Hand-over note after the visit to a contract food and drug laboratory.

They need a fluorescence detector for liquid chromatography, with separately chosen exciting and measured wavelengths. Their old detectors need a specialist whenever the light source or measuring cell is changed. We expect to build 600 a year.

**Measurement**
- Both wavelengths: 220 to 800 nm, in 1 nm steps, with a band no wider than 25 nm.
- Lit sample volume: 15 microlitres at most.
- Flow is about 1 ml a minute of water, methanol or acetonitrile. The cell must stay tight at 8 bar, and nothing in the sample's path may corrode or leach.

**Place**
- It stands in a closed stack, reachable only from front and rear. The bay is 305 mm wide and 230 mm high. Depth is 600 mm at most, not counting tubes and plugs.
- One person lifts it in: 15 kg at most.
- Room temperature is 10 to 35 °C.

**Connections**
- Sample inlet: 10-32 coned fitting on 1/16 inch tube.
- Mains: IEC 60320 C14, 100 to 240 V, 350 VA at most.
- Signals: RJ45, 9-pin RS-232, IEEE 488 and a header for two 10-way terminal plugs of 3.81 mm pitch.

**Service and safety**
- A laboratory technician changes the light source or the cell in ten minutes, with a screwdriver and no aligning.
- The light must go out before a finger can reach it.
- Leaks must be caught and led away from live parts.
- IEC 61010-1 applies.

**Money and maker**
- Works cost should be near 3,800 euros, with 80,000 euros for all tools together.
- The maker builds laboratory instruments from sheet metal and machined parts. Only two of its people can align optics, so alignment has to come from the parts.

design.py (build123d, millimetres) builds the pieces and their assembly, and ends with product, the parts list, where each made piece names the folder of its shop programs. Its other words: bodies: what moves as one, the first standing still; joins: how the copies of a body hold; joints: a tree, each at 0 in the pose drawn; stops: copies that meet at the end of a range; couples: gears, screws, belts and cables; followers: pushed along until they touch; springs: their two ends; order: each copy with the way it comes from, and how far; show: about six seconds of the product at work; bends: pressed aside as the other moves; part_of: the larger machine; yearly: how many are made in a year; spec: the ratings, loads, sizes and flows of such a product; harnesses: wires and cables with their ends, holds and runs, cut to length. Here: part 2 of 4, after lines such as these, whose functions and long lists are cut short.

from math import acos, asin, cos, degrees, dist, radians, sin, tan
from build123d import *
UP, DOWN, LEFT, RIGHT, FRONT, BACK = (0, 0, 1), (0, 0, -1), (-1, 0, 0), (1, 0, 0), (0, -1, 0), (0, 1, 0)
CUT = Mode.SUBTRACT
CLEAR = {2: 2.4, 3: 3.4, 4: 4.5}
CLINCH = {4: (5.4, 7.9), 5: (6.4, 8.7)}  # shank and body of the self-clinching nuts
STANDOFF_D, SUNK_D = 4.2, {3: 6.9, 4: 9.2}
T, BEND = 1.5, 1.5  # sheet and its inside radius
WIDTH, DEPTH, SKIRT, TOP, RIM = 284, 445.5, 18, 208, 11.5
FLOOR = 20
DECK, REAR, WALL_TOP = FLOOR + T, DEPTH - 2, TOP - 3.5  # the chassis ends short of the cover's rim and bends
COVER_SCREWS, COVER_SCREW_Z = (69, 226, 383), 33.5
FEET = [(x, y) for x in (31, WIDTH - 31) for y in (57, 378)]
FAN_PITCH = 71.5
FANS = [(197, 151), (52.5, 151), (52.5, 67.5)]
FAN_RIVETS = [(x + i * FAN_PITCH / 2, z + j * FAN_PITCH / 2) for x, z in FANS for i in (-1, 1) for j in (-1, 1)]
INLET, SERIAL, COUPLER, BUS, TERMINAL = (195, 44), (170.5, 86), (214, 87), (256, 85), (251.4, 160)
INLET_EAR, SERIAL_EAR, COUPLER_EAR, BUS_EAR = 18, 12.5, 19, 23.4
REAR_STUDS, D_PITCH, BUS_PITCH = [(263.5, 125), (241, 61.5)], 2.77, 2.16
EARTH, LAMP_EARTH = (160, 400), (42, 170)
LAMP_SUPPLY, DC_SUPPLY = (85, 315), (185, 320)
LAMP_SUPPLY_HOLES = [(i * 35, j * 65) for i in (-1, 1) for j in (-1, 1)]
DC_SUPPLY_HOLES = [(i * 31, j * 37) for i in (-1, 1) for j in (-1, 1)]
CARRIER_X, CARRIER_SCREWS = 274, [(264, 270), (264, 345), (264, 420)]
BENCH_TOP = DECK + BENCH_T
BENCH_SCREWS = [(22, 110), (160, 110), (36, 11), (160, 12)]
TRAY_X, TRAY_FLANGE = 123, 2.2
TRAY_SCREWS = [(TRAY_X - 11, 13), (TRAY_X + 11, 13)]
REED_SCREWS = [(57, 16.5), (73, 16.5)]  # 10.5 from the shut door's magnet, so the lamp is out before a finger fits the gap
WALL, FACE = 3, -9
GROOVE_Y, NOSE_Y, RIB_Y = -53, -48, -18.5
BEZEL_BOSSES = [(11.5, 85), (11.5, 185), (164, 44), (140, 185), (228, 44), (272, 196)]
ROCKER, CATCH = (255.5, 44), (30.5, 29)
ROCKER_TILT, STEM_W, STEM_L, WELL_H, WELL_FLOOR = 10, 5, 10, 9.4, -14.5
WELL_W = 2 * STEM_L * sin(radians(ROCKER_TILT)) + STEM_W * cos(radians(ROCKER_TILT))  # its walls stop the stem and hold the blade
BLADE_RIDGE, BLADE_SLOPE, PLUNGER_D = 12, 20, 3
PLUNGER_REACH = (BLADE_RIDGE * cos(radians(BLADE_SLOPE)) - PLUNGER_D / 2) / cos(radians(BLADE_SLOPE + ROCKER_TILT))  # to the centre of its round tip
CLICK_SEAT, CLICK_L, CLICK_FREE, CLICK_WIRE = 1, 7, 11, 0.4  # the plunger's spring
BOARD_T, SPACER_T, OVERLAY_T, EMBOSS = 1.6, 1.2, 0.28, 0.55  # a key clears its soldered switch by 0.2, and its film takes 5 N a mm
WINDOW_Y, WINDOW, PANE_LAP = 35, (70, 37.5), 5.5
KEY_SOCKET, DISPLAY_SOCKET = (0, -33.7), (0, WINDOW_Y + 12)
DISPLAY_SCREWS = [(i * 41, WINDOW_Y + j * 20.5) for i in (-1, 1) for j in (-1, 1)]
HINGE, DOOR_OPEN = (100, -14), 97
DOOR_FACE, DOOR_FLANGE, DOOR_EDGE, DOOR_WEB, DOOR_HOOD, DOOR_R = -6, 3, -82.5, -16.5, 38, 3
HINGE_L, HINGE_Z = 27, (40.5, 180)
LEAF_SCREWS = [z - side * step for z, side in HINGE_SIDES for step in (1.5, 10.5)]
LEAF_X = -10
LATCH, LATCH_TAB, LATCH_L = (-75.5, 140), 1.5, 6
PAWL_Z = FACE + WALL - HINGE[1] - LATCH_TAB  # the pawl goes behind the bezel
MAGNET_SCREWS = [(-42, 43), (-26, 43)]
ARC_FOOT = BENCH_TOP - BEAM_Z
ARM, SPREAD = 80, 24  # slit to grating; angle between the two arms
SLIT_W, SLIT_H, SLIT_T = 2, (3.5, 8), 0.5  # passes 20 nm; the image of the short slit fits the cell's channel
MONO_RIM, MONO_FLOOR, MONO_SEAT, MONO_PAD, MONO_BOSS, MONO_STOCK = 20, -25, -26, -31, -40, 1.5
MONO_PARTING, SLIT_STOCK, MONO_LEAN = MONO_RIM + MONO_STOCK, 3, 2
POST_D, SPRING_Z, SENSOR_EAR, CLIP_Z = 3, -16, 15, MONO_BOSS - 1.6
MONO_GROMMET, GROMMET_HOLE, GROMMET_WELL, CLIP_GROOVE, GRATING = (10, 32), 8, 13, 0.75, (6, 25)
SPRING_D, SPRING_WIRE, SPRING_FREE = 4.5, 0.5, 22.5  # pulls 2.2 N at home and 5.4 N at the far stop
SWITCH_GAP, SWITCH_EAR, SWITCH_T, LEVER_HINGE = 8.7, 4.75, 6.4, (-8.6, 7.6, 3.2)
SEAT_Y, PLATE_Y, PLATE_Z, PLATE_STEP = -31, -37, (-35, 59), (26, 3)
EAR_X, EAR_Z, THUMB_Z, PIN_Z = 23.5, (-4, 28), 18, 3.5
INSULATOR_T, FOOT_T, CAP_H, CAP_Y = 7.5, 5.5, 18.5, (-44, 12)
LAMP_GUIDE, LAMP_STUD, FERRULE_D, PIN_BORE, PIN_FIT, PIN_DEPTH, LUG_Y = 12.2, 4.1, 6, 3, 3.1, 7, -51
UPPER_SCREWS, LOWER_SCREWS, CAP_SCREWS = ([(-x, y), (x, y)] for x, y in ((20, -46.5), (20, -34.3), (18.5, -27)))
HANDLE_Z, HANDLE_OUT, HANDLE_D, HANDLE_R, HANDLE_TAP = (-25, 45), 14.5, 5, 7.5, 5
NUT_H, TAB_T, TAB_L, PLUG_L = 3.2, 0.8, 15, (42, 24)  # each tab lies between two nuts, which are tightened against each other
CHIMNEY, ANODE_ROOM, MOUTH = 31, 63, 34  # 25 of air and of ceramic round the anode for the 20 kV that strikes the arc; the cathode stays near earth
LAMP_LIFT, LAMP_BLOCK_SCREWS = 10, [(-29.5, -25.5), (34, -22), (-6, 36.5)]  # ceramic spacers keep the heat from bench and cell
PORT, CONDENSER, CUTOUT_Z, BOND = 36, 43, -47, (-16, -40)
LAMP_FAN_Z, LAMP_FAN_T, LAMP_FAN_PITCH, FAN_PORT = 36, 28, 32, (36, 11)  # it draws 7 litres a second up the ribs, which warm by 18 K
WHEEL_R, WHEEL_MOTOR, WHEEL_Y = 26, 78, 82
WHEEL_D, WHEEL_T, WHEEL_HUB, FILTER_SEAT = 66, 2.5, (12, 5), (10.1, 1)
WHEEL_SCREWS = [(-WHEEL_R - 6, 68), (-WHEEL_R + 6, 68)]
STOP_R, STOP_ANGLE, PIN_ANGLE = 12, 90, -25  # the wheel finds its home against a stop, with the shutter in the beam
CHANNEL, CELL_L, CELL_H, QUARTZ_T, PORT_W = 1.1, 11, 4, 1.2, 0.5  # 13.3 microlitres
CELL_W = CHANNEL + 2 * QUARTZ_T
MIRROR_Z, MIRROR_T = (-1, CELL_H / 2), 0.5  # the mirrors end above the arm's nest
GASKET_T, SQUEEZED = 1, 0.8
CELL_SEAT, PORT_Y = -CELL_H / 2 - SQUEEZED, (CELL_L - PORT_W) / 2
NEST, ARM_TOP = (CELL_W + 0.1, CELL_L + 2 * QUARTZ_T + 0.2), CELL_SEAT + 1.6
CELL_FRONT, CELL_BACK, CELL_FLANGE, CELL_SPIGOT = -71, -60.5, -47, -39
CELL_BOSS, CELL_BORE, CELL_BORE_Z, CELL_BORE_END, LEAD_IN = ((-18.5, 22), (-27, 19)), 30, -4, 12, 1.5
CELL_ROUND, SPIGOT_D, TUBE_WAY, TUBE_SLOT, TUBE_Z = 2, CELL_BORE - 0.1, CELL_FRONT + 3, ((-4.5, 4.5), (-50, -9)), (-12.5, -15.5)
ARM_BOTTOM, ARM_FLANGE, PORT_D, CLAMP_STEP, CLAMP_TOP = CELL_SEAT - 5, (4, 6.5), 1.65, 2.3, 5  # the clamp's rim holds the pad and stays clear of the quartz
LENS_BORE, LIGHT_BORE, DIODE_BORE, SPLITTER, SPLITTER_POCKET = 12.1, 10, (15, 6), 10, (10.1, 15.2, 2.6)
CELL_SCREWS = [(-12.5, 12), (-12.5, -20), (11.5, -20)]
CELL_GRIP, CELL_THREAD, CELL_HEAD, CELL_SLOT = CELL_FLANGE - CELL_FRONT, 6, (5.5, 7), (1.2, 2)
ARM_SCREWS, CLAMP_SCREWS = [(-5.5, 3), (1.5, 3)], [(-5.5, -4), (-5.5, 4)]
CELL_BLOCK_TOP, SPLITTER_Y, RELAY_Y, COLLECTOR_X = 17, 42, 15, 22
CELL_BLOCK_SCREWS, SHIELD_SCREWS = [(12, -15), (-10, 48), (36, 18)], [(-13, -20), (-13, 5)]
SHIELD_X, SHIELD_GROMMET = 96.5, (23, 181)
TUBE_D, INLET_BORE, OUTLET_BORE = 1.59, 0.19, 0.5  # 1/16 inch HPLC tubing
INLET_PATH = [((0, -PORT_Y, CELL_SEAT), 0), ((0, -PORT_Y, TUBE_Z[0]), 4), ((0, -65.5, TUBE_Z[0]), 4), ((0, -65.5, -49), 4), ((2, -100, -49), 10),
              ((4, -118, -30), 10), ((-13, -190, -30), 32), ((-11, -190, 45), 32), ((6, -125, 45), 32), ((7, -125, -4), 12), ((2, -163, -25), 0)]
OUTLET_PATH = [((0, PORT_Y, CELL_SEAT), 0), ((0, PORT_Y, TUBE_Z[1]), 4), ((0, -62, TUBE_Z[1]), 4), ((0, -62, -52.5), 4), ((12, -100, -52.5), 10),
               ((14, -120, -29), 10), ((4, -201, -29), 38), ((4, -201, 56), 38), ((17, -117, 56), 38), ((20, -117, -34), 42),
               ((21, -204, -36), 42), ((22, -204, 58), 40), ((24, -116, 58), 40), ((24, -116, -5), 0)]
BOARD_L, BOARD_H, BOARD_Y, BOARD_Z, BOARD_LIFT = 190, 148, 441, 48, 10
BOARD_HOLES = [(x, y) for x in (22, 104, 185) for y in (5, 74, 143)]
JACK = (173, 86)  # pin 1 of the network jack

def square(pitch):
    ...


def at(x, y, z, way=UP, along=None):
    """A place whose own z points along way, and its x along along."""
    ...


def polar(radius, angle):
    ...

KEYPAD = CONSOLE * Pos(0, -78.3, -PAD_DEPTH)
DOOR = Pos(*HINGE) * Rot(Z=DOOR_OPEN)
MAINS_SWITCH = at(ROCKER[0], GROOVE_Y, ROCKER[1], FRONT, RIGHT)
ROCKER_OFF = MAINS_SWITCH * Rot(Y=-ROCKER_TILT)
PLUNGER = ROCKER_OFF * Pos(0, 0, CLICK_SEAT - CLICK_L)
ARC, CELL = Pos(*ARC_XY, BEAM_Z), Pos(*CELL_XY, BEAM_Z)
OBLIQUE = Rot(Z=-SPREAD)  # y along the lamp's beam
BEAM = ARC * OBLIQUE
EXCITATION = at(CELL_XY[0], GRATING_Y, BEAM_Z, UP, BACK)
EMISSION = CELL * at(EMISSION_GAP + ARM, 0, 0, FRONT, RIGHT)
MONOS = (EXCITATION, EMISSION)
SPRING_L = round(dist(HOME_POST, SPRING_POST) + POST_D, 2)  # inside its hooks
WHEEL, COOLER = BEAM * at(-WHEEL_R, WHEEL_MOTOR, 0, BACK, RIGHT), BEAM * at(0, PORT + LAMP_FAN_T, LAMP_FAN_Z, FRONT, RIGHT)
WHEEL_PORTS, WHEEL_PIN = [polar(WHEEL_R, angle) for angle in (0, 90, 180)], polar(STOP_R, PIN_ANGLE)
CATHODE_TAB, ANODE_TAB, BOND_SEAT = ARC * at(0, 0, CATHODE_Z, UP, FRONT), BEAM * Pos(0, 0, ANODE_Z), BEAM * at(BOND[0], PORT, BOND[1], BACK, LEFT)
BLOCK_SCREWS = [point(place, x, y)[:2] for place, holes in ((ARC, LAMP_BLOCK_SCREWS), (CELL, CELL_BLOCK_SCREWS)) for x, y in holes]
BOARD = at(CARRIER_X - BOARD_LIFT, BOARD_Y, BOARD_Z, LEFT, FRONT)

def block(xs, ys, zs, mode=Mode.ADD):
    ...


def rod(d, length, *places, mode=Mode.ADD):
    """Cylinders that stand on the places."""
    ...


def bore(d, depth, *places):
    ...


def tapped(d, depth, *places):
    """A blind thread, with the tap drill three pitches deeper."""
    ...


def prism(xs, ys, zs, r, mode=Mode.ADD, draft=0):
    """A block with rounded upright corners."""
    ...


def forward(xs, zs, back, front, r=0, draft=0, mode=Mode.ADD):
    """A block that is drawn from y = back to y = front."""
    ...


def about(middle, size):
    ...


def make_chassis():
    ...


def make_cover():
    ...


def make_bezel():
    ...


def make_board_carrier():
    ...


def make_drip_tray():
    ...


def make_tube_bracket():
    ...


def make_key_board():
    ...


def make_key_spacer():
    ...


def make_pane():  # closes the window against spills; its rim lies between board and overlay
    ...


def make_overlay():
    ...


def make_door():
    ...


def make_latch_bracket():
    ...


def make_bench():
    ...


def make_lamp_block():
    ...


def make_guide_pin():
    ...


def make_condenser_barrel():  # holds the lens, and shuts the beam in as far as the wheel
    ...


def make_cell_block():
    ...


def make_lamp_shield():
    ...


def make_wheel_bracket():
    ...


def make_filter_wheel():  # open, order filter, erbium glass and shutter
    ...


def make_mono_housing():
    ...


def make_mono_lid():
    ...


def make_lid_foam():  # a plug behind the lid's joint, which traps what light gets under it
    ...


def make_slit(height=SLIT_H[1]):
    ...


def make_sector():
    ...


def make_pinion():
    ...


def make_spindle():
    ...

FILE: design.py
# ---- Lamp cartridge

def make_cartridge_plate():
    low, high = PLATE_Z
    with BuildPart() as plate:
        with BuildSketch(Plane.XZ.offset(-SEAT_Y)):
            with Locations((0, (low + high) / 2)):
                Rectangle(56, high - low)
            with Locations((0, sum(EAR_Z) / 2)):
                Rectangle(59, EAR_Z[1] - EAR_Z[0])
            with Locations((EAR_X + 3, PIN_Z)):
                SlotCenterToCenter(6, PIN_FIT, mode=CUT)
        extrude(amount=SEAT_Y - PLATE_Y)
        for xs in ((-30, -PLATE_STEP[0]), (PLATE_STEP[0], 30)):  # steps along the edges
            for zs in ((low, EAR_Z[0]), (EAR_Z[1], high)):
                block(xs, (PLATE_Y, PLATE_Y + PLATE_STEP[1]), zs, CUT)
        for xs in ((-25, -12.5), (12.5, 25)):
            forward(xs, (high - 8, high), PLATE_Y, LUG_Y, r=2)
        bore(PIN_FIT, 6, at(-EAR_X, PLATE_Y, PIN_Z, FRONT))
        bore(FERRULE_D, 6, *[at(x, PLATE_Y, THUMB_Z, FRONT) for x in (-EAR_X, EAR_X)])
        with Locations(*[at(0, SEAT_Y, z, BACK) for z in HANDLE_Z]):  # flush heads keep their distance from the lamp's ends
            CounterSinkHole(CLEAR[3] / 2, SUNK_D[3] / 2, 6, 90)
        bore(3, 8, *[(x, y, high) for x, y in UPPER_SCREWS])
        tapped(3, 6, *[at(x, y, low, DOWN) for x, y in LOWER_SCREWS])
    return plate.part


def bent_rod(path, d, inside=0):
    corners, radii = zip(*path)
    with BuildLine() as middle:
        FilletPolyline(*corners, radius=radii[1:-1])
    with BuildSketch(Plane(corners[0], z_dir=Vector(corners[1]) - Vector(corners[0]))) as section:
        Circle(d / 2)
        if inside:
            Circle(inside / 2, mode=CUT)
    sweep(section.sketch, middle.wire())


HANDLE_PATH = [((0, 0, HANDLE_Z[0]), 0), ((0, -HANDLE_OUT, HANDLE_Z[0]), HANDLE_R), ((0, -HANDLE_OUT, HANDLE_Z[1]), HANDLE_R), ((0, 0, HANDLE_Z[1]), 0)]


def make_handle():
    with BuildPart() as handle:
        bent_rod(HANDLE_PATH, HANDLE_D)
        tapped(3, HANDLE_TAP, *[at(0, 0, z, BACK) for z in HANDLE_Z])
    return handle.part


def make_upper_insulator():  # its rear end roofs the chimney
    with BuildPart() as insulator:
        block((-26.5, 26.5), (LUG_Y - 2, CHIMNEY - 1), (0, INSULATOR_T))
        chamfer(insulator.edges().filter_by(Axis.Z), 2.5)
        bore(LAMP_GUIDE, INSULATOR_T, (0, 0, INSULATOR_T))  # the lamp's upper end is free to grow
        bore(CLEAR[3], INSULATOR_T, *[(x, y, INSULATOR_T) for x, y in UPPER_SCREWS])
        bore(3, INSULATOR_T, *[(x, y, INSULATOR_T) for x, y in CAP_SCREWS])
    return insulator.part


def make_lower_insulator():
    with BuildPart() as insulator:
        with BuildSketch() as outline:
            Polygon((-32, PLATE_Y - 3), (32, PLATE_Y - 3), (32, SEAT_Y - 0.1), (13, SEAT_Y - 0.1), (13, 10), (-13, 10), (-13, SEAT_Y - 0.1), (-32, SEAT_Y - 0.1), align=None)
            fillet([v for v in outline.vertices() if abs(v.X) < 14], 3)
        extrude(amount=-FOOT_T)
        bore(LAMP_STUD, FOOT_T, (0, 0, 0))
        bore(CLEAR[3], FOOT_T, *[(x, y, 0) for x, y in LOWER_SCREWS])
    return insulator.part


def cap_room():
    with BuildPart() as room:
        prism((-10.5, 10.5), (CAP_Y[0] + 2.5, CAP_Y[1] - 2.5), (0, CAP_H - 2.5), 1.5, draft=1)
    return room.part


def cap_notch():
    """The way in for the anode's plug."""
    with BuildPart() as notch:
        prism((8, 19), (-5.5, 5.5), (0, 8), 1, draft=5)
    return OBLIQUE * notch.part


def make_anode_cap():
    with BuildPart() as cap:
        prism((-13, 13), CAP_Y, (0, CAP_H), 3, draft=1)
        prism((-23, 23), about(CAP_SCREWS[0][1], 10), (0, 3), 3)
        add(cap_room(), mode=CUT)
        add(cap_notch(), mode=CUT)
        bore(CLEAR[3], 3, *[(x, y, 3) for x, y in CAP_SCREWS])
    return cap.part


# ---- Flow cell

def make_cell_plate():
    with BuildPart() as plate:
        forward((-21, 26), (-40, 29.5), CELL_BACK, CELL_FRONT, r=6)
        fillet(plate.faces().sort_by(Axis.Y)[0].edges(), CELL_ROUND)
        forward(*CELL_BOSS, CELL_FLANGE, CELL_BACK, r=5)
        rod(SPIGOT_D, CELL_SPIGOT - CELL_FLANGE, at(0, CELL_FLANGE, CELL_BORE_Z, BACK))
        forward(*TUBE_SLOT, CELL_SPIGOT, TUBE_WAY, r=4.4, mode=CUT)  # way out for the capillaries
        for place in [at(x, CELL_FLANGE, z, BACK) for x, z in CELL_SCREWS]:
            bore(4, CELL_GRIP, place)  # this thread keeps the screw captive
            bore(CLEAR[4], CELL_GRIP - CELL_THREAD, place)
        tapped(3, 6, *[at(x, CELL_SPIGOT, z, BACK) for x, z in ARM_SCREWS])
    return plate.part


def make_light_seal():  # shuts out room light and takes the pull on the capillaries
    with BuildPart() as seal:
        forward(*TUBE_SLOT, CELL_SPIGOT, CELL_FLANGE, r=4.4)
        rod(SPIGOT_D, CELL_SPIGOT - CELL_FLANGE, at(0, CELL_FLANGE, CELL_BORE_Z, BACK), mode=Mode.INTERSECT)
        bore(PORT_D, CELL_SPIGOT - CELL_FLANGE, *[at(0, CELL_SPIGOT, z, BACK) for z in TUBE_Z])
    return seal.part


def make_cell_screw():
    tip, (head, top) = -CELL_GRIP - CELL_THREAD, CELL_HEAD
    with BuildPart() as screw:
        with BuildSketch(Plane.XZ):
            Polygon((0, tip), (1.5, tip), (2, tip + 0.5), (2, -CELL_GRIP), (1.5, -CELL_GRIP), (1.5, 0), (head, 0), (head, top), (0, top), align=None)
        revolve()
        block((-head, head), about(0, CELL_SLOT[0]), (top - CELL_SLOT[1], top), CUT)
    return screw.part


def cell_nest(z, depth):
    """The pocket that places the quartz cell and its gasket, with relieved corners."""
    with BuildSketch(Plane.XY.offset(z)) as nest:
        Rectangle(*NEST)
        with GridLocations(NEST[0] - 0.6, NEST[1] - 0.6, 2, 2):
            Circle(0.75)
    extrude(nest.sketch, amount=depth, mode=CUT)


def make_cell_arm():
    with BuildPart() as arm:
        block((-9, 5), (CELL_SPIGOT, 10), (ARM_BOTTOM, ARM_TOP))
        block((-9, 5), (CELL_SPIGOT, CELL_SPIGOT + ARM_FLANGE[0]), (ARM_TOP, ARM_FLANGE[1]))
        cell_nest(CELL_SEAT, ARM_TOP - CELL_SEAT)
        bore(PORT_D, CELL_SEAT - ARM_BOTTOM, (0, -PORT_Y, CELL_SEAT), (0, PORT_Y, CELL_SEAT))
        bore(3, ARM_TOP - ARM_BOTTOM, *[(x, y, ARM_TOP) for x, y in CLAMP_SCREWS])
        bore(CLEAR[3], ARM_FLANGE[0], *[at(x, CELL_SPIGOT, z, FRONT) for x, z in ARM_SCREWS])
    return arm.part


def make_cell_clamp():  # seats on the arm when gasket and pad are squeezed by 20%
    with BuildPart() as clamp:
        block((-9, 3.5), (-8.5, 8.5), (ARM_TOP, CLAMP_TOP))
        block((-2.6, 3.5), (-8.5, 8.5), (ARM_TOP, CLAMP_STEP), CUT)
        cell_nest(-CELL_SEAT, -1)
        bore(CLEAR[3], 10, *[(x, y, CLAMP_TOP) for x, y in CLAMP_SCREWS])
    return clamp.part


def make_cell_gasket():  # the second one is the pad under the clamp
    with BuildPart() as gasket:
        with BuildSketch():
            Rectangle(CELL_W, CELL_L + 2 * QUARTZ_T)
            with Locations((0, -PORT_Y), (0, PORT_Y)):
                Circle(0.7, mode=CUT)
            SlotOverall(6.5, 1.8, rotation=90, mode=CUT)  # room for the squeezed rubber
        extrude(amount=GASKET_T / 2, both=True)
    return gasket.part


def make_quartz_plate(length=CELL_L):
    with BuildPart() as plate:
        block(about(0, CELL_H), about(0, length), (0, QUARTZ_T))
    return plate.part


def make_mirror(length=CELL_L):  # aluminium, which returns the UV that silver takes in
    with BuildPart() as mirror:
        block(MIRROR_Z, about(0, length), (0, MIRROR_T))
    return mirror.part


def make_quartz_bar(length=CELL_L):  # black, to mask the channel; the short bar leaves a port at each end
    with BuildPart() as bar:
        Box(CHANNEL, length, (CELL_H - CHANNEL) / 2)
    return bar.part


def make_inlet_capillary():
    with BuildPart() as tube:
        bent_rod(INLET_PATH, TUBE_D, INLET_BORE)
    return tube.part


def make_outlet_capillary():
    with BuildPart() as tube:
        bent_rod(OUTLET_PATH, TUBE_D, OUTLET_BORE)
    return tube.part


def make_spring():  # keeps the sector on one flank of the pinion
    with BuildPart() as spring:
        rod(SPRING_D, SPRING_L, (0, 0, 0))
        rod(SPRING_D - 2 * SPRING_WIRE, SPRING_L, (0, 0, 0), mode=CUT)
    return spring.part


def make_control_board():
    with BuildPart() as board:
        block((0, BOARD_L), (0, BOARD_H), (0, BOARD_T))
        bore(3.2, BOARD_T, *[(x, y, BOARD_T) for x, y in BOARD_HOLES])
        bore(3.25, BOARD_T, *[(JACK[0] + 6.36, JACK[1] + y, BOARD_T) for y in (-1.275, 10.155)])
    return board.part


# ---- Bought parts

def turned(*profile):
    """A round part, from the (radius, z) corners of its half section."""
    with BuildPart() as part:
        with BuildSketch(Plane.XZ):
            Polygon(*profile, align=None)
        revolve()
    return part.part


def make_ring(inside, outside, length, low=0):
    return turned((inside / 2, low), (outside / 2, low), (outside / 2, low + length), (inside / 2, low + length))


def hexagon(across, z, height, mode=Mode.ADD):
    with BuildSketch(Plane.XY.offset(z)) as outline:
        RegularPolygon(across / 2, 6, major_radius=False)
    extrude(outline.sketch, amount=height, mode=mode)


def cross_recess(d, top):
    for xs, ys in ((about(0, d), about(0, d / 5)), (about(0, d / 5), about(0, d))):
        block(xs, ys, (top - 0.4 * d, top), CUT)


def make_pan_screw(d, length):  # ISO 7045
    head, high = {2: (4, 1.6), 2.5: (5, 2.1), 3: (5.6, 2.4), 4: (8, 3.1), 5: (9.5, 3.7)}[d]
    with BuildPart() as screw:
        rod(head, high, (0, 0, 0))
        fillet(screw.edges().sort_by(Axis.Z)[-1], high / 2)
        rod(d, length, (0, 0, -length))
        cross_recess(d, high)
    return screw.part


def make_cap_screw(d, length):  # ISO 4762
    with BuildPart() as screw:
        rod(1.5 * d + 1, d, (0, 0, 0))
        rod(d, length, (0, 0, -length))
        hexagon(d / 2 + 1, d, -0.55 * d, CUT)
    return screw.part


def make_sunk_screw(d, length):  # ISO 10642
    with BuildPart() as screw:
        add(turned((0, -length), (d / 2, -length), (d / 2, -0.62 * d), (1.12 * d, 0), (0, 0)))
        hexagon(d / 2 + 0.5, 0, -d / 2, CUT)
    return screw.part


def make_nut(d, across, height):
    with BuildPart() as nut:
        hexagon(across, 0, height)
        bore(d, height, (0, 0, height))
    return nut.part


def make_flange_nut():
    with BuildPart() as nut:
        add(make_nut(4, 7, 4.6))
        add(make_ring(4, 10, 0.8))
    return nut.part


def make_clinch_nut(d):
    shank, body = CLINCH[d]
    return turned((d / 2, -0.9), (shank / 2, -0.9), (shank / 2, 0), (body / 2, 0), (body / 2, 2), (d / 2, 2))


def make_pin(d, length):
    return turned((0, 0), (d / 2 - 0.3, 0), (d / 2, 0.3), (d / 2, length - 0.3), (d / 2 - 0.3, length), (0, length))


def make_post(length):
    return turned((0, -length), (POST_D / 2, -length), (POST_D / 2, 0), (2.2, 0), (2.2, 0.8), (0, 0.8))


def make_jack_screw(across, inside):
    with BuildPart() as screw:
        hexagon(across, 0, 5)
        rod(3, 5, (0, 0, -5))
        bore(inside, 4, (0, 0, 5))
    return screw.part


def make_fan_frame(side, deep, pitch, hole, flange, duct, hub):  # air leaves toward -z
    with BuildPart() as frame:
        for zs in ((0, flange), (deep - flange, deep)):
            prism(about(0, side), about(0, side), zs, (side - pitch) / 2)
        rod(side - 1, deep, (0, 0, 0))
        bore(duct, deep, (0, 0, deep))
        bore(hole, deep, *[(x, y, deep) for x, y in square(pitch)])
        rod(hub, 2, (0, 0, 0))
        rod(8, 0.6 * deep, (0, 0, 0))
        for xs, ys in ((about(0, side - 2), (-1.5, 1.5)), ((-1.5, 1.5), about(0, side - 2))):
            block(xs, ys, (0, 2))
    return frame.part


def make_fan_rotor(deep, duct, hub):
    with BuildPart() as rotor:
        rod(hub, deep - 3, (0, 0, 2.5))
        with Locations(*[Rot(Z=n * 360 / 7) * Location(((duct + hub) / 4 - 2, 0, deep / 2 + 1), (40, 0, 0)) for n in range(7)]):
            Box((duct - hub) / 2, min(deep - 2, 0.45 * duct), 0.8)
        bore(8.1, 0.6 * deep, (0, 0, 0.6 * deep))
    return rotor.part


def make_inlet():  # IEC 60320 C14, under a drawer for two 5 x 20 fuses
    with BuildPart() as inlet:
        with BuildSketch() as flange:
            Polygon((-24, 0), (-14, -18.5), (14, -18.5), (24, 0), (14, 18.5), (-14, 18.5), align=None)
            fillet(flange.vertices(), 4)
        extrude(amount=3.5)
        block((-13.5, 13.5), (-15.8, 15.8), (-24, 0))
        with BuildSketch(Plane.XY.offset(3.5)):
            Polygon((-12, 2), (-12, -10), (-7.5, -14.5), (7.5, -14.5), (12, -10), (12, 2), align=None)
        extrude(amount=-17, mode=CUT)
        block((-11, 11), (4.5, 16), (3.5, 4.5))
        for x, y, tip in ((-7, -4.5, -1.5), (0, -8.5, 1.5), (7, -4.5, -1.5)):  # earth meets first
            block(about(x, 2), about(y, 4), (-14, tip))
            block(about(1.2 * x, 0.8), about(0, 4.8), (-32, -24))
        with Locations((-INLET_EAR, 0, 3.5), (INLET_EAR, 0, 3.5)):
            CounterSinkHole(CLEAR[3] / 2, 3.36, 3.5, 90)
    return inlet.part


def d_shell(wide, high, ear, deep):
    """A D-shaped shell on a flange that lies behind the panel."""
    with BuildPart() as socket:
        prism(about(0, 2 * ear + 7), about(0, high + 1.5), (-4, 0), 1.5)
        block(about(0, wide), about(0, high), (-deep, 0))
        with BuildSketch() as shell:
            Trapezoid(wide, high, 80)
            fillet(shell.vertices(), 2)
        extrude(amount=7)
        bore(3, 4, (-ear, 0, 0), (ear, 0, 0))
    return socket.part


def make_serial_socket():  # DE-9, IEC 60807-3
    with BuildPart() as socket:
        add(d_shell(16.3, 7.9, SERIAL_EAR, 9))
        bore(1.2, 6, *[((n - 4) * D_PITCH / 2, (0.5 - n % 2) * 2.84, 7) for n in range(9)])
    return socket.part


def make_bus_socket():  # IEEE 488: twelve contacts along each side of a slot
    with BuildPart() as socket:
        add(d_shell(37, 11.3, BUS_EAR, 12))
        with Locations((0, 0, 7)):
            Box(28.5, 4, 14, mode=CUT)
            with GridLocations(BUS_PITCH, 0, 12, 1):
                Box(1.2, 6, 12, mode=CUT)
    return socket.part


def make_coupler():  # RJ45 at both ends
    with BuildPart() as coupler:
        block((-23, 23), (-13, 13), (-1, 0))
        block((-8, 8), (-10.5, 6), (-22, 10))
        block((-6, 6), (6, 10.5), (0, 6))
        for zs in ((-22, -9), (-3, 10)):
            block((-6, 6), (-5.5, 2.5), zs, CUT)
            block((-2.5, 2.5), (-8.5, -5.5), zs, CUT)
        bore(CLEAR[3], 1, (-COUPLER_EAR, 0, 0), (COUPLER_EAR, 0, 0))
    return coupler.part


def make_signal_terminal():  # two rows of ten ways at 3.81
    with BuildPart() as terminal:
        block((-11, 11), (-20.5, 20.5), (-13, 4.5))
        with Locations((0, 0, 4.5)):
            with GridLocations(15, 3.81, 2, 10):
                Box(4.5, 3, 12, mode=CUT)
            with GridLocations(4.5, 9.5, 2, 4):
                Box(1.8, 1.8, 4, mode=CUT)
    return terminal.part


def make_snap_in(flange, body, deep, panel):
    """A housing whose two wedges snap behind a panel."""
    with BuildPart() as housing:
        prism(about(0, flange[0]), about(0, flange[1]), (0, 1.5), 1)
        block(about(0, body[0]), about(0, body[1]), (-deep, 0))
        with BuildSketch(Plane.XZ):
            Polygon((body[0] / 2, -panel), (body[0] / 2 + 0.6, -panel), (body[0] / 2, -panel - 5), align=None)
            mirror(about=Plane.YZ)
        extrude(amount=body[1] / 4, both=True)
    return housing.part


def make_rocker_housing():
    with BuildPart() as housing:
        add(make_snap_in((31, 14), (28, 11), 16, WALL))
        for width, floor in ((24.4, -6), (WELL_W, WELL_FLOOR)):
            block(about(0, width), about(0, WELL_H), (floor, 2), CUT)
        rod(2.05, 10.4, at(0, -5.2, 0, BACK), mode=CUT)
        for x in (-10.5, -3.5, 3.5, 10.5):
            block(about(x, 0.8), about(0, 4.8), (-23, -16))
    return housing.part


def make_rocker():
    with BuildPart() as rocker:
        with BuildSketch(Plane.XZ):
            Polygon((0, 2.4), (-11.2, 4.2), (-11.8, -1), (0, -3), (11.8, -1), (11.2, 4.2), align=None)
        extrude(amount=4.5, both=True)
        rod(2, 10.2, at(0, -5.1, 0, BACK))
        block(about(0, STEM_W), about(0, STEM_W), (-STEM_L, 0))  # the stem guides plunger and spring
        bore(PLUNGER_D + 0.2, CLICK_SEAT + STEM_L, (0, 0, CLICK_SEAT))
    return rocker.part


def make_rocker_plunger():  # z = 0 is the spring's seat
    shank = PLUNGER_REACH + CLICK_SEAT - CLICK_L
    with BuildPart() as plunger:
        rod(PLUNGER_D, shank, (0, 0, -shank))
        with Locations((0, 0, -shank)):
            Sphere(PLUNGER_D / 2)
    return plunger.part


def make_contact_blade():
    shoulder = -BLADE_RIDGE - WELL_W / 2 * tan(radians(BLADE_SLOPE))
    with BuildPart() as blade:
        with BuildSketch(Plane.XZ):
            Polygon((0, WELL_FLOOR), (WELL_W / 2, WELL_FLOOR), (WELL_W / 2, shoulder), (0, -BLADE_RIDGE), align=None)
            mirror(about=Plane.YZ)
        extrude(amount=WELL_H / 2, both=True)
    return blade.part


def make_catch():
    with BuildPart() as catch:
        add(make_snap_in((25, 8.5), (22, 5.4), 12, 2.5))
        block((-7.5, 7.5), (-2.2, 2.2), (-6, 2), CUT)
    return catch.part


def make_catch_poles():
    with BuildPart() as poles:
        block((-7.5, 7.5), (-2.2, 2.2), (-6, 3))
        block((-8, 8), (-1.1, 1.1), (1.5, 3), CUT)
    return poles.part


def make_display():
    with BuildPart() as display:
        block(about(0, 76), about(WINDOW_Y, 43), (-6, 0))
        block(about(0, 88), about(WINDOW_Y, 47), (-7.6, -6))
        block(about(0, 72), about(WINDOW_Y, 39), (-3, 0), CUT)
        block(about(DISPLAY_SOCKET[0], 14), about(DISPLAY_SOCKET[1], 4.5), (-13.6, -7.6))
        bore(2.8, 1.6, *[(x, y, -6) for x, y in DISPLAY_SCREWS])
    return display.part


def make_box(length, width, height):
    with BuildPart() as box:
        block(about(0, length), about(0, width), (0, height))
    return box.part


def make_hinge_leaf(side):
    """The fixed leaf; side says at which end the other leaf's knuckle lies."""
    zs = sorted((-side * HINGE_L / 2, side * 2.3))
    with BuildPart() as leaf:
        block((-4.5, 4.5), (-4.5, FACE - HINGE[1]), zs)
        fillet([e for e in leaf.edges().filter_by(Axis.Z) if e.center().Y < 0], 3)
        rod(4, 9, at(0, 0, side * 2.3, (0, 0, side)))
        bore(3, 6, *[at(0, FACE - HINGE[1], -side * z, BACK) for z in (1.5, 10.5)])
    return leaf.part


def make_hinge_knuckle(side):
    zs = sorted((side * 2.3, side * HINGE_L / 2))
    with BuildPart() as leaf:
        prism((LEAF_X - 4.2, LEAF_X + 4.2), (-4.5, DOOR_FLANGE), about(0, HINGE_L), 2)
        block((LEAF_X, 0), (-4, 1.5), zs)
        rod(9, zs[1] - zs[0], (0, 0, zs[0]))
        rod(4.1, 9.5, at(0, 0, side * 2.3, (0, 0, side)), mode=CUT)
        bore(3, 6, *[at(LEAF_X, DOOR_FLANGE, -side * z, BACK) for z in (1.5, 10.5)])
    return leaf.part


def make_door_gasket():
    with BuildPart() as gasket:
        with BuildSketch():
            with BuildLine():
                ThreePointArc((-4.5, 0), (0, 4), (4.5, 0))
                Line((4.5, 0), (-4.5, 0))
            make_face()
        extrude(amount=110)
    return gasket.part


def make_latch_body():  # z runs inward from the outside of its bracket
    return turned((2.05, -1), (4.75, -1), (4.75, 0), (3.5, 0), (3.5, LATCH_L), (2.05, LATCH_L))


def make_latch_shaft():
    with BuildPart() as shaft:
        add(turned((0, -7), (4, -7), (4, -1), (2, -1), (2, 15), (0, 15)))
        block((-0.6, 0.6), (-5, 5), (-7, -5.5), CUT)
    return shaft.part


def make_latch_pawl():
    with BuildPart() as pawl:
        prism((-3.5, 7.5), (-3.5, 3.5), (0, 2), 2)
        bore(4, 2, (0, 0, 2))
    return pawl.part


def make_reed_case():  # the switch and its magnet come in the same case
    with BuildPart() as case:
        block((-14.3, 14.3), (-15, 4), (0, 6))
        bore(3.2, 6, (-8, 0, 6), (8, 0, 6))
    return case.part


def make_thumb_ferrule():
    return turned((2.05, -6), (3, -6), (3, 0), (4.5, 0), (4.5, 4), (2.05, 4))


def make_thumb_screw():
    with BuildPart() as screw:
        add(turned((0, -11), (2, -11), (2, 4), (6, 4), (6, 11.3), (5.3, 12), (3.8, 12), (3.8, 11.5), (0, 11.5)))
        with Locations((0, 0, 8)):
            with PolarLocations(6, 24):
                Box(0.8, 0.7, 9, mode=CUT)
        cross_recess(4.5, 11.5)
    return screw.part


def make_lamp_bulb():
    with BuildPart() as bulb:
        Sphere(10)
        rod(9, 67, (0, 0, -22))
    return bulb.part


def make_lamp_base(length):  # with an M4 stud
    return turned((0, 0), (6, 0), (6, length), (2, length), (2, length + 14), (0, length + 14))


def make_lamp_tab():  # 6.3 x 0.8, IEC 61210
    with BuildPart() as tab:
        rod(9, TAB_T, (0, 0, 0))
        block((0, TAB_L), about(0, 6.3), (0, TAB_T))
        bore(4.2, TAB_T, (0, 0, TAB_T))
    return tab.part


def make_lamp_plug(length):
    with BuildPart() as plug:
        block((6.5, length), about(0, 9), about(TAB_T / 2, 6))
        fillet(plug.edges().filter_by(Axis.X), 1.5)
        block((0, TAB_L), about(0, 6.4), (0, TAB_T), CUT)
    return plug.part


def make_lens(d, edge, sag):
    with BuildPart() as lens:
        with BuildSketch(Plane.XZ):
            with BuildLine():
                Polyline((0, edge + sag), (0, 0), (d / 2, 0), (d / 2, edge))
                TangentArc((0, edge + sag), (d / 2, edge), tangent=(1, 0))
            make_face()
        revolve()
    return lens.part


def make_grating():  # its lines close up across it, which holds the focus on the fixed slits from 200 to 900 nm
    with BuildPart() as grating:
        block((-1, GRATING[0]), about(0, GRATING[1]), about(0, GRATING[1]))
        with Locations((-ARM, 0, 0)):
            Sphere(ARM, rotation=(0, 0, 180), mode=CUT)
    return grating.part


def make_motor(side, pitch, thread, pilot, shaft):  # thread and pilot: diameter and length
    with BuildPart() as motor:
        block(about(0, side), about(0, side), (-28, 0))
        chamfer(motor.edges().filter_by(Axis.Z), side / 10)
        rod(*pilot, (0, 0, 0))
        rod(shaft + 0.05, 30, (0, 0, -28), mode=CUT)
        bore(*thread, *square(pitch))
    return motor.part


def make_switch_case():
    with BuildPart() as case:
        block(about(0, 19.8), (-2.9, 7.3), (0, SWITCH_T))
        for x in (-8, 0.8, 8):  # common, normally open and normally closed
            block(about(x, 0.5), (-9.3, -2.9), about(SWITCH_T / 2, 3.2))
        rod(1.3, 3.8, Pos(LEVER_HINGE) * Pos(0, 0, -1.9), mode=CUT)
        rod(2.35, SWITCH_T, (-SWITCH_EAR, 0), (SWITCH_EAR, 0), mode=CUT)
    return case.part

def make_switch_lever():
    with BuildPart() as lever:
        Cylinder(0.6, 3.6)
        block((0, 16), about(0, 0.3), about(0, 3.6))
    return lever.part


def make_photomultiplier():
    with BuildPart() as module:
        block((-12, 12), (-19, 19), (0, 3))
        block((-11, 11), (-11, 11), (3, 53))
        rod(8, 2, (0, 0, 0), mode=CUT)
        bore(CLEAR[3], 3, (0, -SENSOR_EAR, 3), (0, SENSOR_EAR, 3))
    return module.part


def make_thermostat():
    with BuildPart() as thermostat:
        prism((-16, 16), (-4, 4), (0, 0.8), 3.5)
        rod(16, 11, (0, 0, 0))
        for y in (-4, 4):
            block(about(0, 6.3), about(y, 0.8), (11, 20))
        bore(CLEAR[3], 0.8, (-12, 0, 0.8), (12, 0, 0.8))
    return thermostat.part


def make_supply(size, holes, thread, step):
    """A cased supply; its terminals stand on a step at the front."""
    with BuildPart() as supply:
        add(make_box(*size))
        block(about(0, size[0]), (-size[1] / 2, step - size[1] / 2), (17, size[2]), CUT)
        bore(*thread, *[at(x, y, 0, DOWN) for x, y in holes])
    return supply.part


def make_grommet(hole, inside, lip, mouth):
    """For a panel of 1.5; a mouth smaller than the inside is pierced through a skin."""
    with BuildPart() as grommet:
        rod(hole + 4, lip, (0, 0, -lip), (0, 0, T))
        rod(hole, T, (0, 0, 0))
        bore(inside, T + 2 * lip - 0.8, (0, 0, T + lip))
        bore(mouth, T + 2 * lip, (0, 0, T + lip))
    return grommet.part


def make_tie_mount():
    with BuildPart() as mount:
        prism((-8, 8), (-8, 8), (0, 1.5), 2)
        block((-4, 4), (-4, 4), (1.5, 4.5))
        block((-2, 2), (-4, 4), (1.5, 3.2), CUT)
    return mount.part


def make_fitting_nut():  # 10-32 UNF compression fitting, without the ferrule ahead of it
    with BuildPart() as nut:
        hexagon(6.35, 0, 4.5)
        rod(4.83, 7, (0, 0, 4.5))
        bore(1.65, 11.5, (0, 0, 11.5))
    return nut.part


def make_hose():
    with BuildPart() as hose:
        with BuildLine():
            Line((0, 22, 8), (0, 8, 8))
            Spline((0, 8, 8), (11, -26, 8), (28, -66, 8), tangents=(FRONT, (0.25, -1, 0)))
        with BuildSketch(Plane(at(0, 22, 8, FRONT))):
            Circle(5)
            Circle(3, mode=CUT)
        sweep()
    return hose.part


def make_hose_clip():
    with BuildPart() as clip:
        rod(10.8, 6, (0, 0, 0))
        for side in (-1, 1):
            with Locations(Rot(Z=25 * side) * Pos(6.8, 0, 3)):
                Box(4, 0.6, 3)
        rod(9.6, 6, (0, 0, 0), mode=CUT)
    return clip.part


MAINS_X, LID_TOP, HOME_TIE = 238, MONO_RIM + T, (-20, 37)
TIES = {  # the copy that each tie mount sticks on, and its place with x along the wires
    **{f"mains {n}": ("Chassis-1", at(MAINS_X, y, DECK, UP, BACK)) for n, y in enumerate((372, 250, 140, 30), 1)},
    "supplies": ("Chassis-1", at(195, 212, DECK, UP, LEFT)), "cathode": ("Chassis-1", at(17, 153, DECK, UP, BACK)),
    **{f"drives {n}": ("Chassis-1", at(x, y, DECK, UP, way)) for n, (x, y, way) in enumerate(((205, 175, BACK), (150, 185, LEFT), (72, 163, BACK)), 1)},
    "fans 1": ("Chassis-1", at(142, REAR - T, 66, FRONT, LEFT)), "fans 2": ("Chassis-1", at(122, REAR - T, 112, FRONT, UP)),
    "fans 3": ("Lamp supply-1", at(LAMP_SUPPLY[0], 300, DECK + 60, UP, FRONT)), "fans 4": ("Mono lid-1", EXCITATION * at(-38, 36, LID_TOP, UP, LEFT)),
    "bench": ("Bench-1", at(92, 88, BENCH_TOP, UP, BACK)), "shield": ("Lamp shield-1", at(SHIELD_X + T, 54, 184, RIGHT, BACK)),
    "anode": ("Mono lid-1", EXCITATION * at(5, 25, LID_TOP, UP, RIGHT)), "detectors": ("Mono lid-1", EXCITATION * at(-45, -12, LID_TOP, UP, RIGHT)),
    **{f"home {n}": (f"Mono housing-{n}", mono * at(*HOME_TIE, MONO_FLOOR - 5, DOWN, RIGHT)) for n, mono in enumerate(MONOS, 1)},
    "front": ("Mono housing-2", EMISSION * Pos(-15, 48, MONO_PARTING) * Rot(X=-MONO_LEAN) * at(0, 0, -MONO_PARTING, BACK, UP)),
}
FITTING = CELL * at(*INLET_PATH[-1][0], Vector(INLET_PATH[-1][0]) - Vector(INLET_PATH[-2][0])) * Pos(0, 0, -18)


def behind_panel(place, along=LEFT):
    return at(place[0], REAR - T, place[1], BACK, along)


def on_panel(x, z):
    return at(x, REAR, z, BACK, LEFT)


if __name__ == "__main__":
    m2x4, m2x14, m3x4, m3x6, m3x8, m3x10, m3x12, m3x35 = (make_pan_screw(*size) for size in ((2, 4), (2, 14), (3, 4), (3, 6), (3, 8), (3, 10), (3, 12), (3, 35)))
    m4x6, m4x8, m4x12, m5x12, m25x6 = (make_pan_screw(*size) for size in ((4, 6), (4, 8), (4, 12), (5, 12), (2.5, 6)))
    cap3x10, cap3x14, cap4x12 = (make_cap_screw(*size) for size in ((3, 10), (3, 14), (4, 12)))
    sunk3, sunk4, sunk4x25, dowel = make_sunk_screw(3, 10), make_sunk_screw(4, 16), make_sunk_screw(4, 25), make_pin(3, 10)
    nut3, nut4, clinch4, clinch5, washer3 = make_nut(3, 5.5, 2.4), make_nut(4, 7, NUT_H), make_clinch_nut(4), make_clinch_nut(5), make_ring(3.2, 7, 0.5)
    fan_frame, fan_rotor, tie_mount, reed_case = make_fan_frame(80, 25, FAN_PITCH, 4.3, 4, 76.4, 35), make_fan_rotor(25, 76.4, 35), make_tie_mount(), make_reed_case()
    housing, lid, foam, short_slit, slit, spring = make_mono_housing(), make_mono_lid(), make_lid_foam(), make_slit(SLIT_H[0]), make_slit(), make_spring()
    sector, pinion, spindle, grating, switch_case = make_sector(), make_pinion(), make_spindle(), make_grating(), make_switch_case()
    motor, small_lens, end_plate, plate, gasket = make_motor(35, 26, (3, 4), (22, 2), 5), make_lens(12, 1.5, 3.5), make_quartz_plate(CELL_W), make_quartz_plate(), make_cell_gasket()
    thumb_screw, cell_screw, guide_pin, lamp_tab = make_thumb_screw(), make_cell_screw(), make_guide_pin(), make_lamp_tab()
    foot = turned((2.65, 0), (12.5, 0), (10.5, -FLOOR), (5.5, -FLOOR), (5.5, -5.6), (2.65, -5.6))
    cup_washer = turned((2.15, 0), (5.5, 0), (5.5, 2), (4.2, 2), (4.2, 0.8), (2.15, 0.8))
    fan_rivet = turned((0, 2), (2.5, 1.8), (4, 0.8), (4, 0), (2.1, 0), (2.1, -5.5), (2.55, -5.5), (1.6, -8.5), (0, -8.5))
    rivet = turned((0, 1.8), (1.1, 1.6), (2, 1), (2.62, 0), (1.5, 0), (1.5, -2.5), (2.62, -2.5), (2, -3.5), (1.1, -4.1), (0, -4.3))
    outer_ring = turned((4.2, 1), (7.5, 1), (7.5, 0), (6.5, 0), (6.5, -4), (4.2, -4), (4.2, -2), (3.62, -2), (3.62, -1), (4.2, -1))
    inner_ring = turned((3, 1), (3, -4), (4.1, -4), (4.1, -2.02), (3.6, -2.02), (3.6, -0.98), (4.1, -0.98), (4.1, 1))
    sides = [at(x, y, COVER_SCREW_Z, way) for x, way in ((0, LEFT), (WIDTH, RIGHT)) for y in COVER_SCREWS]
    bearings = [mono * place for mono in MONOS for place in (Pos(0, 0, MONO_SEAT), at(0, 0, MONO_BOSS, DOWN))]
    catch = at(CATCH[0], NOSE_Y, CATCH[1], FRONT, RIGHT)
    latch = DOOR * at(LATCH[0], LATCH_TAB, LATCH[1], BACK, DOWN)
    magnet = DOOR * at(MAGNET_SCREWS[0][0] + 8, DOOR_FACE + 5, MAGNET_SCREWS[0][1], BACK, LEFT)
    cutout, sunk = BEAM * at(0, PORT, CUTOUT_Z, BACK, UP), DECK + SUNK_D[4] / 2 - 4.48
    top, lamp_foot = PLATE_Z[1] + INSULATOR_T, PLATE_Z[0] - FOOT_T
    wheel_face, glass_filter = WHEEL * Pos(0, 0, WHEEL_Y - WHEEL_MOTOR + WHEEL_HUB[1] + WHEEL_T), turned((0, 0), (5, 0), (5, -1), (0, -1))
    bar = (CELL_H + CHANNEL) / 4
    assembly = Compound(children=[
        Location() * make_chassis(),  # Chassis-1
        Location() * make_cover(),  # Cover-1
        *[place * Pos(0, 0, -2 * T) * Rot(X=180) * clinch4 for place in sides],  # Clinch nut M4
        *[Pos(x, y, DECK + T) * clinch4 for x, y in CARRIER_SCREWS],  # Clinch nut M4
        *[place * cup_washer for place in sides],  # Cover washer
        *[place * Pos(0, 0, 0.8) * m4x8 for place in sides],  # Cover screw
        *[Pos(x, y, DECK) * clinch5 for x, y in FEET],  # Clinch nut M5
        *[Pos(x, y, FLOOR) * foot for x, y in FEET],  # Foot
        *[at(x, y, FLOOR - 5.6, DOWN) * m5x12 for x, y in FEET],  # Foot screw
        *[place * make_pin(4, 16) for place in [behind_panel(stud) for stud in REAR_STUDS] + [Pos(*EARTH, FLOOR), Pos(*LAMP_EARTH, FLOOR)]],  # Earth stud
        *[on_panel(*stud) * nut4 for stud in REAR_STUDS],  # Earth nut
        *[Pos(*stud, DECK + 0.8) * make_flange_nut() for stud in (EARTH, LAMP_EARTH)],  # Bonding nut
        *[at(x, REAR - T, z, FRONT, RIGHT) * fan_frame for x, z in FANS],  # Fan frame
        *[at(x, REAR - T, z, FRONT, RIGHT) * fan_rotor for x, z in FANS],  # Fan rotor
        *[on_panel(x, z) * fan_rivet for x, z in FAN_RIVETS],  # Fan rivet
        on_panel(*INLET) * make_inlet(),  # Mains inlet-1
        *[on_panel(*INLET) * Pos(x, 0, 3.5) * sunk3 for x in (-INLET_EAR, INLET_EAR)],  # Inlet screw
        *[behind_panel(INLET) * Pos(x, 0, -2.4) * nut3 for x in (-INLET_EAR, INLET_EAR)],  # Inlet nut
        behind_panel(SERIAL) * make_serial_socket(),  # Serial socket-1
        *[on_panel(*SERIAL) * Pos(x, 0) * make_jack_screw(5, 2.8) for x in (-SERIAL_EAR, SERIAL_EAR)],  # Serial jack screw
        behind_panel(COUPLER) * make_coupler(),  # Network coupler-1
        *[on_panel(*COUPLER) * Pos(x, 0) * rivet for x in (-COUPLER_EAR, COUPLER_EAR)],  # Coupler rivet
        behind_panel(BUS, UP) * make_bus_socket(),  # Bus socket-1
        *[on_panel(*BUS) * Pos(0, z) * make_jack_screw(7, 3.5) for z in (-BUS_EAR, BUS_EAR)],  # Bus jack screw
        behind_panel(TERMINAL) * make_signal_terminal(),  # Signal terminal-1
        Location() * make_board_carrier(),  # Board carrier-1
        *[at(x, y, FLOOR, DOWN) * m4x6 for x, y in CARRIER_SCREWS],  # Carrier screw
        *[BOARD * Pos(x, y, -BOARD_LIFT) * make_ring(3, STANDOFF_D, BOARD_LIFT) for x, y in BOARD_HOLES],  # Board standoff
        BOARD * make_control_board(),  # Control board-1
        *[BOARD * Pos(x, y, BOARD_T) * m3x6 for x, y in BOARD_HOLES],  # Board screw
        Pos(*LAMP_SUPPLY, DECK) * make_supply((90, 150, 60), LAMP_SUPPLY_HOLES, (4, 6), 3),  # Lamp supply-1
        *[at(LAMP_SUPPLY[0] + x, LAMP_SUPPLY[1] + y, FLOOR, DOWN) * m4x6 for x, y in LAMP_SUPPLY_HOLES],  # Lamp supply screw
        Pos(*DC_SUPPLY, DECK) * make_supply((82, 99, 30), DC_SUPPLY_HOLES, (3, 2.5), 17),  # DC supply-1
        *[at(DC_SUPPLY[0] + x, DC_SUPPLY[1] + y, FLOOR, DOWN) * washer3 for x, y in DC_SUPPLY_HOLES],  # DC supply washer
        *[at(DC_SUPPLY[0] + x, DC_SUPPLY[1] + y, FLOOR - 0.5, DOWN) * m3x4 for x, y in DC_SUPPLY_HOLES],  # DC supply screw
        *[place * tie_mount for _, place in TIES.values()],  # Tie mount
        Pos(TRAY_X, 0) * make_drip_tray(),  # Drip tray-1
        Pos(TRAY_X, 0, FLOOR - TRAY_FLANGE - T) * make_tube_bracket(),  # Tube bracket-1
        *[at(x, y, FLOOR - TRAY_FLANGE - T, DOWN) * m4x12 for x, y in TRAY_SCREWS],  # Tray screw
        Pos(TRAY_X, 0) * make_hose(),  # Drain hose-1
        at(TRAY_X, 14, 8, BACK, RIGHT) * make_hose_clip(),  # Hose clip-1

        Location() * make_bezel(),  # Bezel-1
        *[at(x, 0, z, BACK) * make_ring(4, 5, 5, -5) for x, z in BEZEL_BOSSES],  # Bezel insert
        *[at(x, T, z, BACK) * m4x6 for x, z in BEZEL_BOSSES],  # Bezel screw
        MAINS_SWITCH * make_rocker_housing(),  # Mains switch-1
        MAINS_SWITCH * make_contact_blade(),  # Contact blade-1
        ROCKER_OFF * make_rocker(),  # Rocker-1
        PLUNGER * make_rocker_plunger(),  # Rocker plunger-1
        PLUNGER * make_ring(PLUNGER_D - 2 * CLICK_WIRE, PLUNGER_D, CLICK_L),  # Rocker spring-1
        catch * make_catch(),  # Cover catch-1
        catch * make_catch_poles(),  # Catch poles-1
        KEYPAD * make_key_board(),  # Key board-1
        KEYPAD * Pos(0, 0, BOARD_T) * make_key_spacer(),  # Key spacer-1
        KEYPAD * Pos(0, 0, BOARD_T) * make_pane(),  # Display pane-1
        KEYPAD * Pos(0, 0, BOARD_T + SPACER_T) * make_overlay(),  # Overlay-1
        KEYPAD * make_display(),  # Display-1
        KEYPAD * Pos(0, WINDOW_Y, -3) * make_box(72, 39, 2),  # Display glass-1
        *[KEYPAD * Pos(x, y) * make_ring(2.5, 5, 6, -6) for x, y in DISPLAY_SCREWS],  # Display standoff
        *[KEYPAD * at(x, y, -7.6, DOWN) * m25x6 for x, y in DISPLAY_SCREWS],  # Display screw

        DOOR * make_door(),  # Lamp door-1
        Pos(*HINGE, HINGE_Z[0]) * make_hinge_leaf(-1),  # Lower hinge leaf-1
        Pos(*HINGE, HINGE_Z[1]) * make_hinge_leaf(1),  # Upper hinge leaf-1
        DOOR * Pos(0, 0, HINGE_Z[0]) * make_hinge_knuckle(-1),  # Lower hinge knuckle-1
        DOOR * Pos(0, 0, HINGE_Z[1]) * make_hinge_knuckle(1),  # Upper hinge knuckle-1
        *[at(HINGE[0], FACE + WALL, z, BACK) * m3x8 for z in LEAF_SCREWS],  # Leaf screw
        *[DOOR * at(LEAF_X, DOOR_FLANGE + T, z, BACK) * washer3 for z in LEAF_SCREWS],  # Knuckle washer
        *[DOOR * at(LEAF_X, DOOR_FLANGE + T + 0.5, z, BACK) * m3x6 for z in LEAF_SCREWS],  # Knuckle screw
        DOOR * Pos(LEAF_X - 0.3, DOOR_FLANGE + T, 55) * make_door_gasket(),  # Door gasket-1
        DOOR * Pos(LATCH[0], 0, LATCH[1]) * make_latch_bracket(),  # Latch bracket-1
        latch * make_latch_body(),  # Latch body-1
        latch * Pos(0, 0, T) * make_nut(7, 9, 2),  # Latch nut-1
        latch * make_latch_shaft(),  # Latch shaft-1
        latch * Pos(0, 0, LATCH_L) * make_ring(4.1, 7, PAWL_Z - LATCH_L),  # Friction washer-1
        latch * Pos(0, 0, PAWL_Z) * make_latch_pawl(),  # Latch pawl-1
        latch * Pos(0, 0, PAWL_Z + 2) * make_nut(4, 7, 2),  # Pawl nut-1
        *[DOOR * at(x, DOOR_FACE, z, BACK) * make_ring(3, STANDOFF_D, 5) for x, z in MAGNET_SCREWS],  # Magnet standoff
        magnet * reed_case,  # Interlock magnet-1
        *[DOOR * at(x, DOOR_FACE + 11, z, BACK) * washer3 for x, z in MAGNET_SCREWS],  # Magnet washer
        *[DOOR * at(x, DOOR_FACE + 11.5, z, BACK) * m3x10 for x, z in MAGNET_SCREWS],  # Magnet screw
        Pos(REED_SCREWS[0][0] + 8, REED_SCREWS[0][1], BENCH_TOP) * reed_case,  # Reed switch-1
        *[Pos(x, y, BENCH_TOP + 6) * m3x12 for x, y in REED_SCREWS],  # Reed screw

        Pos(0, 0, DECK) * make_bench(),  # Bench-1
        *[at(x, y, FLOOR, DOWN) * m4x8 for x, y in BENCH_SCREWS],  # Bench screw
        ARC * make_lamp_block(),  # Lamp block-1
        CELL * make_cell_block(),  # Cell block-1
        *[at(x, y, sunk, DOWN) * sunk4 for x, y in BLOCK_SCREWS[3:]],  # Block screw
        *[Pos(x, y, BENCH_TOP) * make_ring(4.3, 10, LAMP_LIFT) for x, y in BLOCK_SCREWS[:3]],  # Lamp block spacer
        *[at(x, y, sunk, DOWN) * sunk4x25 for x, y in BLOCK_SCREWS[:3]],  # Lamp block screw
        BOND_SEAT * Pos(0, 0, 0.8) * make_ring(4.3, 8, 0.8),  # Bonding washer-1
        BOND_SEAT * Pos(0, 0, 1.6) * m4x8,  # Bonding screw-1
        *[ARC * at(x, SEAT_Y, PIN_Z, FRONT) * guide_pin for x in (-EAR_X, EAR_X)],  # Guide pin
        BEAM * at(0, PORT, 0, BACK) * make_condenser_barrel(),  # Condenser barrel-1
        BEAM * at(0, CONDENSER, 0, BACK) * make_lens(25, 2, 8),  # Condenser lens-1
        cutout * make_thermostat(),  # Thermal cut-out-1
        *[cutout * Pos(x, 0, 0.8) * m3x6 for x in (-12, 12)],  # Cut-out screw
        COOLER * make_fan_frame(40, LAMP_FAN_T, LAMP_FAN_PITCH, 3.5, 5, 37.4, 21),  # Lamp fan frame-1
        COOLER * make_fan_rotor(LAMP_FAN_T, 37.4, 21),  # Lamp fan rotor-1
        *[COOLER * at(x, y, 0, DOWN) * m3x35 for x, y in square(LAMP_FAN_PITCH)],  # Lamp fan screw
        Location() * make_lamp_shield(),  # Lamp shield-1
        *[CELL * Pos(x, y, CELL_BLOCK_TOP + T) * m3x6 for x, y in SHIELD_SCREWS],  # Shield screw
        at(SHIELD_X, *SHIELD_GROMMET, RIGHT) * make_grommet(14, 10, 2, 10),  # Shield grommet-1
        BEAM * make_wheel_bracket(),  # Wheel bracket-1
        *[BEAM * Pos(x, y, ARC_FOOT + T) * m4x8 for x, y in WHEEL_SCREWS],  # Bracket screw
        WHEEL * make_motor(20, 16, (2, 2.5), (15, 1.5), 4),  # Wheel motor-1
        WHEEL * Pos(0, 0, -28) * make_pin(4, 43),  # Wheel shaft-1
        WHEEL * Pos(*polar(STOP_R, STOP_ANGLE)) * make_ring(3, STANDOFF_D, 8),  # Wheel stop-1
        *[WHEEL * Pos(x, y, T) * make_ring(2.2, 5, 0.5) for x, y in square(16)],  # Wheel motor washer
        *[WHEEL * Pos(x, y, T + 0.5) * m2x4 for x, y in square(16)],  # Wheel motor screw
        WHEEL * Pos(0, 0, WHEEL_Y - WHEEL_MOTOR) * make_filter_wheel(),  # Filter wheel-1
        WHEEL * at(0, -2, WHEEL_Y - WHEEL_MOTOR + 2.5, FRONT) * Pos(0, 0, 4) * turned((0, -4), (1.15, -4), (1.5, -3.6), (1.5, 0), (0, 0)),  # Wheel set screw-1
        wheel_face * Pos(*WHEEL_PIN) * make_post(7),  # Wheel pin-1
        wheel_face * Pos(*WHEEL_PORTS[1]) * glass_filter,  # Order filter-1
        wheel_face * Pos(*WHEEL_PORTS[2]) * glass_filter,  # Erbium filter-1
        *[CELL * place * small_lens for place in (at(0, RELAY_Y, 0, BACK), at(COLLECTOR_X, 0, 0, RIGHT))],  # Relay lens
        CELL * Pos(0, SPLITTER_Y, -SPLITTER / 2) * make_box(SPLITTER, SPLITTER, SPLITTER),  # Beam splitter-1
